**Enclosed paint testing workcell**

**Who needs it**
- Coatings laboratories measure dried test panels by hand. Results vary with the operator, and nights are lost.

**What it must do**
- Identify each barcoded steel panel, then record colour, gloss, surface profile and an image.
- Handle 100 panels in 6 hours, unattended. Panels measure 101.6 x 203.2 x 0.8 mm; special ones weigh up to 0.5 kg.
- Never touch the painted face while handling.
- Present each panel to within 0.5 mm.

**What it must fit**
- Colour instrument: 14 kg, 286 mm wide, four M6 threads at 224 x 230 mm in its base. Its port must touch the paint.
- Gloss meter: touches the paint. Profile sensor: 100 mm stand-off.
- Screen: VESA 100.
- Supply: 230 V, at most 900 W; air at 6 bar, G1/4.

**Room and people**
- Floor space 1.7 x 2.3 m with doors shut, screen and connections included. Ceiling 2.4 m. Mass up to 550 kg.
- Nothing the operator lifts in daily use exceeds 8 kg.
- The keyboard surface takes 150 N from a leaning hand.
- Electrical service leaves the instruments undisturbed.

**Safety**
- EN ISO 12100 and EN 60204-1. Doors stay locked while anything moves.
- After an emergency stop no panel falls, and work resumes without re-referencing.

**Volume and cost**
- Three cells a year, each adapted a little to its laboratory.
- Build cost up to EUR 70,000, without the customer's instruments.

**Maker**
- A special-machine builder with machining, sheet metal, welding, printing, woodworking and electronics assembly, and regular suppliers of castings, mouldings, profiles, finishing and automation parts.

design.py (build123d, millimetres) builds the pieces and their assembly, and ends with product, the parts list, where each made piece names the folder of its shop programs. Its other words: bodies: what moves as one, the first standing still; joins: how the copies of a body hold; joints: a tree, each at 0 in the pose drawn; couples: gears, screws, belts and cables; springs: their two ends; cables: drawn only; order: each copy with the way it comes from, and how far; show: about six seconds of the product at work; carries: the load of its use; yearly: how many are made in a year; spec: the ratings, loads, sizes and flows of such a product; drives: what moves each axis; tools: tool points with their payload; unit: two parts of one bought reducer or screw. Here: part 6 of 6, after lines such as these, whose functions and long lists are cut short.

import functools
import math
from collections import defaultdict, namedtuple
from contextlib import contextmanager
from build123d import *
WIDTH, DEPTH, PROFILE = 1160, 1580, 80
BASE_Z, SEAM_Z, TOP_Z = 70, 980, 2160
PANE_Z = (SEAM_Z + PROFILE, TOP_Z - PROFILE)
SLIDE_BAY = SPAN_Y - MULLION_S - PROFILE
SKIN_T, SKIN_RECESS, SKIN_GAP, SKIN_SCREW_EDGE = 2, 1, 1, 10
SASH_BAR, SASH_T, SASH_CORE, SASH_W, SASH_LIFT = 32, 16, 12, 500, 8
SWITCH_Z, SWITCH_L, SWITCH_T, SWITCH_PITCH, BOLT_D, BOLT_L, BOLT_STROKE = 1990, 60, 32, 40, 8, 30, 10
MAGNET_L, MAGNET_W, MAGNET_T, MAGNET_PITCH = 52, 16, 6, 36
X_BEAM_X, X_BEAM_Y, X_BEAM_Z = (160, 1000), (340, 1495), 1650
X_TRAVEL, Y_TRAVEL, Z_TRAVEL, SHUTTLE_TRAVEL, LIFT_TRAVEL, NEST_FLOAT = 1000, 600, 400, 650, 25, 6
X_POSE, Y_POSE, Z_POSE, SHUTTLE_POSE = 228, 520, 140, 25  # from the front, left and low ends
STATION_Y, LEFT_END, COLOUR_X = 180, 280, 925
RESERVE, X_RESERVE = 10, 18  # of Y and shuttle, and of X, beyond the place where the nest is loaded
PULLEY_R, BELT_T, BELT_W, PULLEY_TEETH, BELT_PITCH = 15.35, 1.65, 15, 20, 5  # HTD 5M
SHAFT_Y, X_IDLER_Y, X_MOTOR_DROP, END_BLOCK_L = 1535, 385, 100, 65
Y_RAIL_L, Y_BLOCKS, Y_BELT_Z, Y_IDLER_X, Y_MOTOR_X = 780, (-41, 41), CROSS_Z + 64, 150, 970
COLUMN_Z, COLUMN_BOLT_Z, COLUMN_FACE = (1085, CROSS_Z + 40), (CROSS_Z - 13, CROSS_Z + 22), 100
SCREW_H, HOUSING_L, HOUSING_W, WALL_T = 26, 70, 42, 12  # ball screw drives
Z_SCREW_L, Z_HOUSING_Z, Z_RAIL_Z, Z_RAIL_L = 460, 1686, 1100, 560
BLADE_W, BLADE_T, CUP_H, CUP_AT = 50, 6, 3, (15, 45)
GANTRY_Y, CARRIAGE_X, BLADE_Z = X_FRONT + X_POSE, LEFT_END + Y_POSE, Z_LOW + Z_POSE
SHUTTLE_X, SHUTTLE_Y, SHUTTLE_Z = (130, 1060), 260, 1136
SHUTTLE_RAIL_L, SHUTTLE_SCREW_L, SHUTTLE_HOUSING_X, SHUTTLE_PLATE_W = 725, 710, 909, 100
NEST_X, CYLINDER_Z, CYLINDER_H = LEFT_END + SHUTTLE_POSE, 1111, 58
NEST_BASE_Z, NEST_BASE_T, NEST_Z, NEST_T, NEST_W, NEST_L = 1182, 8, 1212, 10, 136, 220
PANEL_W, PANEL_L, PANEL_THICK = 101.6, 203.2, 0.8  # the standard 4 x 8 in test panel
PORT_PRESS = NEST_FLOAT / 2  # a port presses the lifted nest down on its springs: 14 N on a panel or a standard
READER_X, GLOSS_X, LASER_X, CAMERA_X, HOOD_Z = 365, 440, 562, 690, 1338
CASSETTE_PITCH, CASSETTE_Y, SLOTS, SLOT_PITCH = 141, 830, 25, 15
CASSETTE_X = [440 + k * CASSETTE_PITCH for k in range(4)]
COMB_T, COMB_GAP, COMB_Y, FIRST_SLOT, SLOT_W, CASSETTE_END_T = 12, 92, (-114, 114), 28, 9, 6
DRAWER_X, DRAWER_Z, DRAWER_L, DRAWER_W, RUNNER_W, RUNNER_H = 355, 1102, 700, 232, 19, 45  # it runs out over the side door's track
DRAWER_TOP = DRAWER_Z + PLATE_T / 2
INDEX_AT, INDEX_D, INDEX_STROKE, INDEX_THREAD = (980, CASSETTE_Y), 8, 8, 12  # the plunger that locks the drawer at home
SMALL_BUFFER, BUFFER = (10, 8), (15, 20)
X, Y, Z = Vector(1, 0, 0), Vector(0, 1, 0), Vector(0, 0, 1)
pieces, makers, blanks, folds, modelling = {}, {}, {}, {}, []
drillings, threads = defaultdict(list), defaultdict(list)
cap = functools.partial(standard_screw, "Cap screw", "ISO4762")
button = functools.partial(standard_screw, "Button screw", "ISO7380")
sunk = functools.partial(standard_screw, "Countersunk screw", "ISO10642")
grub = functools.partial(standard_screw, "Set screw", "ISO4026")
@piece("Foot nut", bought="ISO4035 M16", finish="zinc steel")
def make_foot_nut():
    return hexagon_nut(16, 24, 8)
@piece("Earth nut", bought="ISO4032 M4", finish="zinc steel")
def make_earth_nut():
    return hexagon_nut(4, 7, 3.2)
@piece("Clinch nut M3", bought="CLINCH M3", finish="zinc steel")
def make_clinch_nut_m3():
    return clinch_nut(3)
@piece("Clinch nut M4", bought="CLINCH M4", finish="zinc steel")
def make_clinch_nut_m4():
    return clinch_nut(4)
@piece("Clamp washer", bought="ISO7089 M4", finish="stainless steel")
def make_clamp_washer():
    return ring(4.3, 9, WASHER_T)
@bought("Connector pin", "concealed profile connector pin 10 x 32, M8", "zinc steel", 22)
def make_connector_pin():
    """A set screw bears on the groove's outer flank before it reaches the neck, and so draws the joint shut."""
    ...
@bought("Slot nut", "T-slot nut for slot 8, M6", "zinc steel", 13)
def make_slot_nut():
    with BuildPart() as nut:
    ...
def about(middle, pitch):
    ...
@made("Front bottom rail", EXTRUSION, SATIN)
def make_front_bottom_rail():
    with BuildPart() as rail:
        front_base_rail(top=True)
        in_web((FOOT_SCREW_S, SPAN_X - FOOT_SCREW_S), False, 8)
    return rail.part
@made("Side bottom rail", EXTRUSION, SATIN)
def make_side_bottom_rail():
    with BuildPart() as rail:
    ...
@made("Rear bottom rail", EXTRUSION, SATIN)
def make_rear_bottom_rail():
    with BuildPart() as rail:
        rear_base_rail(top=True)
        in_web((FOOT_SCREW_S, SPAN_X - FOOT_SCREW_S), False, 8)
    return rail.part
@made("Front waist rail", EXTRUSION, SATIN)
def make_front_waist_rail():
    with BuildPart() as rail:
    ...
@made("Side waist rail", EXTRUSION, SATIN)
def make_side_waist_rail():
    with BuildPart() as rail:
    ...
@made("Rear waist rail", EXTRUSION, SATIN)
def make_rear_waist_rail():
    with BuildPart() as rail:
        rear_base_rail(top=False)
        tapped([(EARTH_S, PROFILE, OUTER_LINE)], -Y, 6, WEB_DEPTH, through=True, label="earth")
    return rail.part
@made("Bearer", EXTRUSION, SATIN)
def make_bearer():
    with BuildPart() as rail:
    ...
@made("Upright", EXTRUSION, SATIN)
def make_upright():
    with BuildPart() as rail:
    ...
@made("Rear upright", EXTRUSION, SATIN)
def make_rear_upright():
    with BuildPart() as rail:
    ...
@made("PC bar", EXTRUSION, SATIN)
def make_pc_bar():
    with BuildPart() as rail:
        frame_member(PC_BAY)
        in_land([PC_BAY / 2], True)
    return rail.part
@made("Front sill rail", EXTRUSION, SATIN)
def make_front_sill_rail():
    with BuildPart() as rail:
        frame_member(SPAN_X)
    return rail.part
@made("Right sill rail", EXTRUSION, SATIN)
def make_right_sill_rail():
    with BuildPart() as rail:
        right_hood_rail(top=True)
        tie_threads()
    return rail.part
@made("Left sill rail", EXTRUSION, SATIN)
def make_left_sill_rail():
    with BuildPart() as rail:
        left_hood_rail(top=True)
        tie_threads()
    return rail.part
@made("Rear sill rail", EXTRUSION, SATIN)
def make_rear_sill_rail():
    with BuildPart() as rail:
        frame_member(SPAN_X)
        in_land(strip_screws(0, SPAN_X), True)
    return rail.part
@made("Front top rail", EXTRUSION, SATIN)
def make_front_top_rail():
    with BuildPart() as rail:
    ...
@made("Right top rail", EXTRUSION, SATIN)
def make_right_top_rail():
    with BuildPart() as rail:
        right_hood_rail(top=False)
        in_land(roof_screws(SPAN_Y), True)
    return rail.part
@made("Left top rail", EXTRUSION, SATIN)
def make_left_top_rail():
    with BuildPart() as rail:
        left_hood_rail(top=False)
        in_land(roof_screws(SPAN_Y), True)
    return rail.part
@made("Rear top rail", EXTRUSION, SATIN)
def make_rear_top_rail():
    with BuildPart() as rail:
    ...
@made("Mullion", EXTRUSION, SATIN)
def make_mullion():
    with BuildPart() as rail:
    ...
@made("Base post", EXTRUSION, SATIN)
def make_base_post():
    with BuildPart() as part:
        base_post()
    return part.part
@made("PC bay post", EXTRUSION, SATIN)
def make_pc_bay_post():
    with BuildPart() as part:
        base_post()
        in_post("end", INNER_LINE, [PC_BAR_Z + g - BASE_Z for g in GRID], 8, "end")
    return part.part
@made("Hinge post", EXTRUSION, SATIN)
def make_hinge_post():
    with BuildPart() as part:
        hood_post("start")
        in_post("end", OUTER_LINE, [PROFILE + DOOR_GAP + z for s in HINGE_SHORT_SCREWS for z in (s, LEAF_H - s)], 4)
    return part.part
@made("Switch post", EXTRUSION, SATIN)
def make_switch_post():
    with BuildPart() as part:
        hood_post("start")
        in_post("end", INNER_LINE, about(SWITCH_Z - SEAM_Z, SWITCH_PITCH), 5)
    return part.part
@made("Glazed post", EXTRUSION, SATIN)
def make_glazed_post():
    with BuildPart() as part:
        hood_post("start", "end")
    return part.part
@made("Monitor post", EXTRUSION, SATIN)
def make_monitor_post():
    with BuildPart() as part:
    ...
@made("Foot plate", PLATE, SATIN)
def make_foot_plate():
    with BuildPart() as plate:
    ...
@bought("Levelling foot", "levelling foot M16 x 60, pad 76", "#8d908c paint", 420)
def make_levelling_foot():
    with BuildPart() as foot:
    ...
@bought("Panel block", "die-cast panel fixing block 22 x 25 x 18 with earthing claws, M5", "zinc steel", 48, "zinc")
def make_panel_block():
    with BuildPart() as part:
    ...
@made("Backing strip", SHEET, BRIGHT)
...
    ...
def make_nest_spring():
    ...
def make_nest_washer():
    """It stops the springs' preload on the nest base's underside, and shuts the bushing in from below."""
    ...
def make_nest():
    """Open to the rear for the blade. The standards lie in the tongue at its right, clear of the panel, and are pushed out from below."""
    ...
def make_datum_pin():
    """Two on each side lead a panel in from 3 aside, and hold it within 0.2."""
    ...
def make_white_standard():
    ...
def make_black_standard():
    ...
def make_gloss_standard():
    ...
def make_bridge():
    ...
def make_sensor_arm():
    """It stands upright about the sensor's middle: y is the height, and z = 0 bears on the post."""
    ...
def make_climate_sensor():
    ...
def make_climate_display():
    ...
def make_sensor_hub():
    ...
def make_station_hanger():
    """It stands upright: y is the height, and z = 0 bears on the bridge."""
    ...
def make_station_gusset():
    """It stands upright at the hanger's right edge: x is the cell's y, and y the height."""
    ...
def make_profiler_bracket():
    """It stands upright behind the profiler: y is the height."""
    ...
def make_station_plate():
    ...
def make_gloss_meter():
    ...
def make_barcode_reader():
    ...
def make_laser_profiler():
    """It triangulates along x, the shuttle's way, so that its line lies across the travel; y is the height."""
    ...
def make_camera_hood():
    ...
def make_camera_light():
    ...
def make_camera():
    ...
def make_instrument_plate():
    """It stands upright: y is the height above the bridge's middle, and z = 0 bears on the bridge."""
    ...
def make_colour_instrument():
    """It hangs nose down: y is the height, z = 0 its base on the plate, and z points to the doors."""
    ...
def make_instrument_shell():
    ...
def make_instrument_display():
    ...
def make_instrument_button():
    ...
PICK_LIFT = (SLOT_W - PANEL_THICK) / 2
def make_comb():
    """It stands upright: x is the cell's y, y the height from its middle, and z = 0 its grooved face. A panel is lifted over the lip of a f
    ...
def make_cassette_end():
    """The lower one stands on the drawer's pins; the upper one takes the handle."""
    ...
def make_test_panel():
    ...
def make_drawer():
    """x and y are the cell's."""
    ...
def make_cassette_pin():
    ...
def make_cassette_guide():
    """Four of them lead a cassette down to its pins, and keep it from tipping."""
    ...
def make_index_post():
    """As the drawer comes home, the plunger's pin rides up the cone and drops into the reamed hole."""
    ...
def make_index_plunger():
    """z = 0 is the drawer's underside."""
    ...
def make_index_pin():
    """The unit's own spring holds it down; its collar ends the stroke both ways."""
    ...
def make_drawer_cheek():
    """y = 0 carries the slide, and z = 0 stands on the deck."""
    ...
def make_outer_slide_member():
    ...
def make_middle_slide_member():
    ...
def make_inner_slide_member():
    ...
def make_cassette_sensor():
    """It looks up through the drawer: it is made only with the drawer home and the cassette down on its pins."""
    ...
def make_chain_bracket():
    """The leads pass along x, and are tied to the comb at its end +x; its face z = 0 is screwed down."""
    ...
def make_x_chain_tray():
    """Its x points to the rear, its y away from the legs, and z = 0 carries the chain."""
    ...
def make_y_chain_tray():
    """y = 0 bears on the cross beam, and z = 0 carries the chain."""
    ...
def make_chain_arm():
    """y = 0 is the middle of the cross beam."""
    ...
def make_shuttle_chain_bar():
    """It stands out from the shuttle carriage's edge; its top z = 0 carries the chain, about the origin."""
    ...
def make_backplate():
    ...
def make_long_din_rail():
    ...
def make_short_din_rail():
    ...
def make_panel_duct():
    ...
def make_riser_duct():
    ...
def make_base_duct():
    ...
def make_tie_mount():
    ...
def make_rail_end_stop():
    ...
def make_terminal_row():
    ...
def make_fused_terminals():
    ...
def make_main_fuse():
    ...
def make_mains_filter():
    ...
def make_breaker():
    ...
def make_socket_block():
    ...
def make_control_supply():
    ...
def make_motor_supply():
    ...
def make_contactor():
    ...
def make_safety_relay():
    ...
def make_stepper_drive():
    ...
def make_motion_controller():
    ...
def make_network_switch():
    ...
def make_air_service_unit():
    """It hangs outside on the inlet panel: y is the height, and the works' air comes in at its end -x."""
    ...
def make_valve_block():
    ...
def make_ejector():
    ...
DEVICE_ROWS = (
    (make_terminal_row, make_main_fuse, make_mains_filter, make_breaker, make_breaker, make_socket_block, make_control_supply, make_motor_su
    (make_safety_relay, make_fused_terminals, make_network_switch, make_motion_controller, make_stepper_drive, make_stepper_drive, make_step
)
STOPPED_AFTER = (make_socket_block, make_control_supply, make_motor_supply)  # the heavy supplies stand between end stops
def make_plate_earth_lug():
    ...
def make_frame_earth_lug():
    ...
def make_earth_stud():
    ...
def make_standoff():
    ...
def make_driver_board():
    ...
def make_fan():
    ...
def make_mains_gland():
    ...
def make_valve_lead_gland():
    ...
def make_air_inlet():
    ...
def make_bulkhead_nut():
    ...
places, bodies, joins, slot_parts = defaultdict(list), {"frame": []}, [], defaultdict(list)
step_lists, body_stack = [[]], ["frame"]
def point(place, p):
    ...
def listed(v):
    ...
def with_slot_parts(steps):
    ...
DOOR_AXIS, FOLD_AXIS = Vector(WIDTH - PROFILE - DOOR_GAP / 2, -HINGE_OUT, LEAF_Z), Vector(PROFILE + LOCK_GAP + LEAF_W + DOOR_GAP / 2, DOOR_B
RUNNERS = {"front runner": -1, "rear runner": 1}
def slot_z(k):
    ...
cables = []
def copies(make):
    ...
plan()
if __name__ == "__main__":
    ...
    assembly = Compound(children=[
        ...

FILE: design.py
        *copies(make_lift_cylinder),  # Lift cylinder
        *copies(make_lift_rods),  # Lift rods
        *copies(make_nest_base),  # Nest base
        *copies(make_nest_bushing),  # Nest bushing
        *copies(make_nest_shaft),  # Nest shaft
        *copies(make_nest_spring),  # Nest spring
        *copies(make_nest_washer),  # Nest washer
        *copies(make_nest),  # Nest
        *copies(make_datum_pin),  # Datum pin
        *copies(make_white_standard),  # White standard
        *copies(make_black_standard),  # Black standard
        *copies(make_gloss_standard),  # Gloss standard
        *copies(make_bridge),  # Bridge
        *copies(make_sensor_arm),  # Sensor arm
        *copies(make_climate_sensor),  # Climate sensor
        *copies(make_climate_display),  # Climate display
        *copies(make_sensor_hub),  # Sensor hub
        *copies(make_station_hanger),  # Station hanger
        *copies(make_station_gusset),  # Station gusset
        *copies(make_profiler_bracket),  # Profiler bracket
        *copies(make_station_plate),  # Station plate
        *copies(make_gloss_meter),  # Gloss meter
        *copies(make_barcode_reader),  # Barcode reader
        *copies(make_laser_profiler),  # Laser profiler
        *copies(make_camera_hood),  # Camera hood
        *copies(make_camera_light),  # Camera light
        *copies(make_camera),  # Camera
        *copies(make_instrument_plate),  # Instrument plate
        *copies(make_colour_instrument),  # Colour instrument
        *copies(make_instrument_shell),  # Instrument shell
        *copies(make_instrument_display),  # Instrument display
        *copies(make_instrument_button),  # Instrument button
        *copies(make_comb),  # Comb
        *copies(make_cassette_end),  # Cassette end
        *copies(make_test_panel),  # Test panel
        *copies(make_drawer),  # Drawer
        *copies(make_cassette_pin),  # Cassette pin
        *copies(make_cassette_guide),  # Cassette guide
        *copies(make_index_post),  # Index post
        *copies(make_index_plunger),  # Index plunger
        *copies(make_index_pin),  # Index pin
        *copies(make_drawer_cheek),  # Drawer cheek
        *copies(make_outer_slide_member),  # Outer slide member
        *copies(make_middle_slide_member),  # Middle slide member
        *copies(make_inner_slide_member),  # Inner slide member
        *copies(make_cassette_sensor),  # Cassette sensor
        *copies(make_chain_bracket),  # Chain bracket
        *copies(make_x_chain_tray),  # X chain tray
        *copies(make_y_chain_tray),  # Y chain tray
        *copies(make_chain_arm),  # Chain arm
        *copies(make_shuttle_chain_bar),  # Shuttle chain bar
        *copies(make_backplate),  # Backplate
        *copies(make_long_din_rail),  # Long DIN rail
        *copies(make_short_din_rail),  # Short DIN rail
        *copies(make_panel_duct),  # Panel duct
        *copies(make_riser_duct),  # Riser duct
        *copies(make_base_duct),  # Base duct
        *copies(make_tie_mount),  # Tie mount
        *copies(make_rail_end_stop),  # Rail end stop
        *copies(make_terminal_row),  # Terminal row
        *copies(make_fused_terminals),  # Fused terminals
        *copies(make_main_fuse),  # Main fuse
        *copies(make_mains_filter),  # Mains filter
        *copies(make_breaker),  # Breaker
        *copies(make_socket_block),  # Socket block
        *copies(make_control_supply),  # Control supply
        *copies(make_motor_supply),  # Motor supply
        *copies(make_contactor),  # Contactor
        *copies(make_safety_relay),  # Safety relay
        *copies(make_stepper_drive),  # Stepper drive
        *copies(make_motion_controller),  # Motion controller
        *copies(make_network_switch),  # Network switch
        *copies(make_air_service_unit),  # Air service unit
        *copies(make_valve_block),  # Valve block
        *copies(make_ejector),  # Ejector
        *copies(make_plate_earth_lug),  # Plate earth lug
        *copies(make_frame_earth_lug),  # Frame earth lug
        *copies(make_earth_stud),  # Earth stud
        *copies(make_standoff),  # Standoff
        *copies(make_driver_board),  # Driver board
        *copies(make_fan),  # Fan
        *copies(make_mains_gland),  # Mains gland
        *copies(make_valve_lead_gland),  # Valve lead gland
        *copies(make_air_inlet),  # Air inlet
        *copies(make_bulkhead_nut),  # Bulkhead nut
        *copies(button(4, 6)),  # Button screw M4x6
        *copies(button(4, 8)),  # Button screw M4x8
        *copies(button(4, 8, locked=True)),  # Button screw M4x8, thread lock
        *copies(button(4, 10)),  # Button screw M4x10
        *copies(button(4, 12)),  # Button screw M4x12
        *copies(button(5, 6, locked=True)),  # Button screw M5x6, thread lock
        *copies(button(5, 8)),  # Button screw M5x8
        *copies(button(5, 10)),  # Button screw M5x10
        *copies(button(5, 16)),  # Button screw M5x16
        *copies(button(6, 12)),  # Button screw M6x12
        *copies(button(6, 12, locked=True)),  # Button screw M6x12, thread lock
        *copies(button(6, 14)),  # Button screw M6x14
        *copies(button(6, 16)),  # Button screw M6x16
        *copies(button(8, 16)),  # Button screw M8x16
        *copies(button(8, 25)),  # Button screw M8x25
        *copies(cap(3, 6)),  # Cap screw M3x6
        *copies(cap(3, 10)),  # Cap screw M3x10
        *copies(cap(3, 12)),  # Cap screw M3x12
        *copies(cap(4, 6)),  # Cap screw M4x6
        *copies(cap(4, 10)),  # Cap screw M4x10
        *copies(cap(4, 12)),  # Cap screw M4x12
        *copies(cap(4, 16)),  # Cap screw M4x16
        *copies(cap(4, 20)),  # Cap screw M4x20
        *copies(cap(4, 25)),  # Cap screw M4x25
        *copies(cap(4, 30)),  # Cap screw M4x30
        *copies(cap(4, 35)),  # Cap screw M4x35
        *copies(cap(4, 45)),  # Cap screw M4x45
        *copies(cap(4, 65)),  # Cap screw M4x65
        *copies(cap(5, 10)),  # Cap screw M5x10
        *copies(cap(5, 14)),  # Cap screw M5x14
        *copies(cap(5, 16)),  # Cap screw M5x16
        *copies(cap(5, 20)),  # Cap screw M5x20
        *copies(cap(5, 30)),  # Cap screw M5x30
        *copies(cap(5, 35)),  # Cap screw M5x35
        *copies(cap(5, 40)),  # Cap screw M5x40
        *copies(cap(6, 12)),  # Cap screw M6x12
        *copies(cap(6, 14)),  # Cap screw M6x14
        *copies(cap(6, 25)),  # Cap screw M6x25
        *copies(cap(6, 30)),  # Cap screw M6x30
        *copies(cap(6, 35)),  # Cap screw M6x35
        *copies(cap(6, 35, locked=True)),  # Cap screw M6x35, thread lock
        *copies(cap(6, 40)),  # Cap screw M6x40
        *copies(cap(6, 45, locked=True)),  # Cap screw M6x45, thread lock
        *copies(cap(6, 55)),  # Cap screw M6x55
        *copies(cap(6, 90)),  # Cap screw M6x90
        *copies(cap(8, 30)),  # Cap screw M8x30
        *copies(cap(8, 45)),  # Cap screw M8x45
        *copies(cap(8, 60)),  # Cap screw M8x60
        *copies(cap(8, 70)),  # Cap screw M8x70
        *copies(cap(8, 80)),  # Cap screw M8x80
        *copies(sunk(4, 12)),  # Countersunk screw M4x12
        *copies(sunk(4, 30)),  # Countersunk screw M4x30
        *copies(sunk(5, 16)),  # Countersunk screw M5x16
        *copies(sunk(5, 20)),  # Countersunk screw M5x20
        *copies(sunk(5, 25)),  # Countersunk screw M5x25
        *copies(sunk(5, 50)),  # Countersunk screw M5x50
        *copies(sunk(6, 25)),  # Countersunk screw M6x25
        *copies(sunk(8, 30)),  # Countersunk screw M8x30
        *copies(grub(4, 6, locked=True)),  # Set screw M4x6, thread lock
        *copies(grub(8, 16)),  # Set screw M8x16
    ])


def hinge(name, on, moves, origin, axis, **more):
    return {"name": name, "type": "hinge", "on": on, "moves": moves, "at": listed(origin), "axis": listed(axis), **more}


def slide(name, on, moves, origin, axis, low, high, **more):
    return {"name": name, "type": "slide", "on": on, "moves": moves, "at": listed(origin), "axis": listed(axis), "range": [low, high], **more}


PER_MM = 360 / (PULLEY_TEETH * BELT_PITCH)
GRIP = (CARRIAGE_X, GANTRY_Y - COLUMN_FACE + PANEL_Y, BLADE_Z + CUP_H)
AISLE, CLEAR_OF_BRIDGE, SASH_TRAVEL = {"Y": RESERVE - Y_POSE}, {"Y": RESERVE - Y_POSE, "X": 90}, SLIDE_BAY - SASH_W - SASH_CORE - MAGNET_W / 2 - SMALL_BUFFER[1]
CLEAR_OF_PORTS, SASH_OPEN = {"shuttle": CAMERA_X - NEST_X}, {"outer sash": SASH_TRAVEL}
SCAN, DRAWER_FREE = about(LASER_X - NEST_X, PANEL_W), {**SASH_OPEN, "index pin": INDEX_STROKE}
RUNNERS_OUT, RUNNERS_IN = dict.fromkeys(RUNNERS, DRAWER_L / 2), dict.fromkeys(RUNNERS, 0)
BEHIND_CASSETTES = CASSETTE_Y + COMB_Y[1] + PANEL_L / 2 + 30 - GRIP[1]

product = {
    "name": "Enclosed paint testing workcell with gantry robot",
    "yearly": 3,

    "pieces": {name: {**entry, **({"threads": threads[name]} if threads[name] and "bought" in entry else {})} for name, entry in pieces.items() if places[name]},
    "bodies": bodies,
    "joins": joins,
    # Nothing locks the axes against each other: "after" gives the place at which the controller lets a joint use its whole travel
    "joints": [
        slide("X", "frame", "cross beam", (X_BEAM_X[0], GANTRY_Y, X_BEAM_TOP), Y, -X_POSE, X_TRAVEL - X_POSE, after=AISLE),
        slide("Y", "cross beam", "y carriage", (CARRIAGE_X, GANTRY_Y - 20, Y_RAIL_Z), X, -Y_POSE, Y_TRAVEL - Y_POSE),
        slide("Z", "y carriage", "z carriage", (CARRIAGE_X + Z_RAIL_X, GANTRY_Y - COLUMN_FACE, BLADE_Z), Z, -Z_POSE, Z_TRAVEL - Z_POSE, after=CLEAR_OF_BRIDGE),
        slide("shuttle", "frame", "shuttle", (NEST_X, SHUTTLE_FACE, SHUTTLE_Z), X, -SHUTTLE_POSE, SHUTTLE_TRAVEL - SHUTTLE_POSE),
        slide("lift", "shuttle", "lift", (NEST_X, CYLINDER_Y, CYLINDER_Z), Z, 0, LIFT_TRAVEL, after=CLEAR_OF_PORTS),
        slide("nest float", "lift", "nest", (NEST_X, STATION_Y, NEST_Z), Z, -NEST_FLOAT, 0),
        hinge("cross shaft", "frame", "cross shaft", (WIDTH / 2, SHAFT_Y, X_BEAM_Z), -X),
        hinge("x rotor", "frame", "x rotor", (X_MOTOR_X, SHAFT_Y, X_BEAM_Z - X_MOTOR_DROP), -X),
        hinge("left idler", "frame", "left idler", (X_BELT_X[0], X_IDLER_Y, X_BEAM_Z), -X),
        hinge("right idler", "frame", "right idler", (X_BELT_X[1], X_IDLER_Y, X_BEAM_Z), -X),
        hinge("y rotor", "cross beam", "y rotor", (Y_MOTOR_X, GANTRY_Y, Y_BELT_Z), Z),
        hinge("y idler", "cross beam", "y idler", (Y_IDLER_X, GANTRY_Y, Y_BELT_Z), Z),
        hinge("z screw", "y carriage", "z screw", (CARRIAGE_X + Z_SCREW_X, GANTRY_Y - COLUMN_FACE - SCREW_H, Z_HOUSING_Z), Z),
        hinge("shuttle screw", "frame", "shuttle screw", (SHUTTLE_HOUSING_X, SHUTTLE_Y, SHUTTLE_AXIS_Z), X),
        # Magnets hold the doors shut; while the robot runs, a guard lock holds each front leaf and a bolt each sash. Open, they stay where a hand leaves them
        hinge("front door", "frame", "right leaf", DOOR_AXIS, Z, range=[0, 208], holds_by="hand"),
        hinge("fold", "right leaf", "left leaf", FOLD_AXIS, -Z, range=[0, 180], after={"front door": 90}, holds_by="hand"),
        slide("outer sash", "frame", "outer sash", (WIDTH - 10, 800, PANE_Z[0]), Y, 0, SASH_TRAVEL),
        slide("inner sash", "frame", "inner sash", (WIDTH - 30, 1200, PANE_Z[0]), -Y, 0, SASH_TRAVEL),
        *[slide(name, "frame", name, point(place, BOLT_AT), X, 0, BOLT_STROKE) for name, place in zip(("outer bolt", "inner bolt"), places["Door bolt"])],
        # The drawer comes out in two stages, each half its length: the slides' middle members run out, and it runs on in them.
        *[slide(name, "frame", name, (DRAWER_X + DRAWER_L / 2, CASSETTE_Y + side * (DRAWER_W + RUNNER_W) / 2, DRAWER_Z), X, 0, DRAWER_L / 2, after=DRAWER_FREE) for name, side in RUNNERS.items()],
        slide("drawer", "front runner", "drawer", (DRAWER_X + DRAWER_L / 2, CASSETTE_Y, DRAWER_Z), X, 0, DRAWER_L / 2, after={**DRAWER_FREE, **RUNNERS_OUT}),
        slide("index pin", "drawer", "index pin", (*INDEX_AT, DRAWER_TOP), Z, 0, INDEX_STROKE),
    ],
    "couples": [
        {"follows": "cross shaft", "drive": "X", "ratio": PER_MM, "between": ["Shaft pulley-1", "X belt clamp-1"], "belt": "X belt-1"},
        {"follows": "x rotor", "drive": "cross shaft", "between": ["Motor pulley-1", "Drive pulley-1"], "belt": "Motor belt-1"},
        {"follows": "left idler", "drive": "cross shaft", "between": ["Idler-1", "Shaft pulley-1"], "belt": "X belt-1"},
        {"follows": "right idler", "drive": "cross shaft", "between": ["Idler-2", "Shaft pulley-2"], "belt": "X belt-2"},
        {"follows": "y rotor", "drive": "Y", "ratio": PER_MM, "between": ["Motor pulley-2", "Belt clamp-1"], "belt": "Y belt-1"},
        {"follows": "y idler", "drive": "y rotor", "between": ["Idler-3", "Motor pulley-2"], "belt": "Y belt-1"},
        {"follows": "z screw", "drive": "Z", "ratio": -360 / 5, "between": ["Z screw-1", "Z nut-1"], "unit": True},
        {"follows": "shuttle screw", "drive": "shuttle", "ratio": -360 / 10, "between": ["Shuttle screw-1", "Shuttle nut-1"], "unit": True},
    ],
    # The drives' current limits keep X and Y to these forces; their gear motors could give three times as much.
    "drives": [
        {"joint": "X", "by": ["X motor-1", "X rotor-1"], "rated": 90, "peak": 120, "speed": 300},
        {"joint": "Y", "by": ["Y motor-1", "Y rotor-1"], "rated": 55, "peak": 72, "speed": 300},
        {"joint": "Z", "by": ["Z motor-1", "Z rotor-1"], "rated": 400, "peak": 650, "speed": 80, "brake": True},
        {"joint": "shuttle", "by": ["Shuttle motor-1", "Shuttle rotor-1"], "rated": 150, "peak": 220, "speed": 100},
        {"joint": "lift", "by": ["Lift cylinder-1", "Lift rods-1"], "rated": 90, "peak": 118, "speed": 30},
        *[{"joint": name, "by": [f"Door switch-{k}", f"Door bolt-{k}"], "rated": 4, "peak": 8, "speed": 50} for k, name in enumerate(("outer bolt", "inner bolt"), 1)],
    ],
    "tools": [{"on": "Gripper blade-1", "at": listed(GRIP), "payload_kg": 0.5}],
    "springs": [{"copy": f"Nest spring-{k + 1}", "from": ["lift", [NEST_X + x, STATION_Y + y, NEST_Z - NEST_GAP]], "to": ["nest", [NEST_X + x, STATION_Y + y, NEST_Z]]} for k, (x, y) in enumerate(POST_SPOTS)],
    # Rails: 230 V 10 A from the gland through isolator, main fuse and filter to two 6 A breakers, one for the sockets and one for the supplies;
    # 48 V 5 A from the motor supply through both contactors to the four stepper drives; 24 V 10 A from the control supply to the fused terminals;
    # 5 V from the PC's USB ports; air at 6 bar through the service unit outside the inlet panel to the valve block and the ejector on the deck.
    # Earth: from the terminal row to backplate, frame and deck, and to a stud on the floor and on each of the six skins; the steel connectors carry it through the frame.
    # X, Y, Z and shuttle motor with their encoders: stepper drives 1 to 4, one orange hybrid cable each; those of Y and Z run in the energy chains.
    # The drives' logic stays on 24 V from the fused terminals, and the encoders are absolute: after a stop the axes go on from where they stand, without homing.
    # Z brake, lift valve, vacuum valve and camera light: outputs 1 to 4 of the driver board, which the motion controller switches.
    # The ejector's check valve keeps the vacuum when the air is dumped; its blow-off valve, which the controller switches, lets a panel go.
    # Limit switches of X, Y and Z, the lift's reed switches, the vacuum switch and the four cassette sensors: inputs of the motion controller; the shuttle's and the climate sensor through the sensor hub.
    # Both stop buttons, reset button, door switches and guard locks: the safety relay, which drops both contactors, dumps the air,
    # and takes the 24 V off the driver board, so that the Z brake closes. Its status output goes to an input of the controller, which then clears
    # its outputs and waits for a start from the PC. An output of the controller asks the relay to lock the doors for a run, and to free them once the axes stand.
    # Three branches with a 2 A fuse each feed the safety circuit: the relay, both contactor coils and the dump valve take 0.67 A; both guard locks and
    # both door switches 1 A; the driver board 0.63 A, through the safety contact and its own 1 A fuse.
    # Fans, camera and laser profiler: 24 V from the fused terminals. Data of camera, laser profiler, controller and PC: network switch.
    # Gloss meter, reader, colour instrument, keyboard, mouse: USB.
    "cables": cables,
    "order": with_slot_parts(step_lists[0]),
    "show": [
        {"move": {"front door": 90, **SASH_OPEN}, "seconds": 0.6},
        {"move": {"index pin": INDEX_STROKE}, "seconds": 0.2},
        {"move": {"fold": 170, **RUNNERS_OUT, "drawer": DRAWER_L / 2}, "seconds": 0.8},
        {"move": {"fold": 0, **RUNNERS_IN, "drawer": 0}, "seconds": 0.8},
        {"move": {"index pin": 0, "front door": 0, "outer sash": 0}, "seconds": 0.6},
        {"move": {"outer bolt": BOLT_STROKE, "inner bolt": BOLT_STROKE}, "seconds": 0.3},
        {"move": {**AISLE, "shuttle": GLOSS_X - NEST_X}, "seconds": 1.8},
        {"move": {"X": BEHIND_CASSETTES, "Z": slot_z(21) + PICK_LIFT - GRIP[2], "lift": LIFT_TRAVEL, "nest float": -PORT_PRESS}, "seconds": 2.6},
        {"move": {"Y": CASSETTE_X[1] - CARRIAGE_X, "lift": 0, "nest float": 0}, "seconds": 1},
        {"move": {"X": CASSETTE_Y - GRIP[1], "shuttle": SCAN[0]}, "seconds": 1.3},
        {"move": {"Z": slot_z(21) - GRIP[2], "shuttle": SCAN[1]}, "seconds": 1.1, "steady": True},
    ],
    "spec": {
        "size": [None, None, TOP_Z + SKIN_T + 3],
        "grams": 410000,
        "volts": 230,
        "watts": 900,
        "flows": [{"of": "air", "bar": 0.85, "in": listed(Vector(GRIP) + Vector(*CUP_AT, -CUP_H)), "out": listed((CARRIAGE_X, GANTRY_Y - COLUMN_FACE + VACUUM_PORT[1], BLADE_Z + 10)), "bore": 1.5}],
        "mates": [["Monitor arm-1", "VESA 100"]],
    },
    "carries": [{"on": ["Shelf-1"], "newtons": 150}],
}
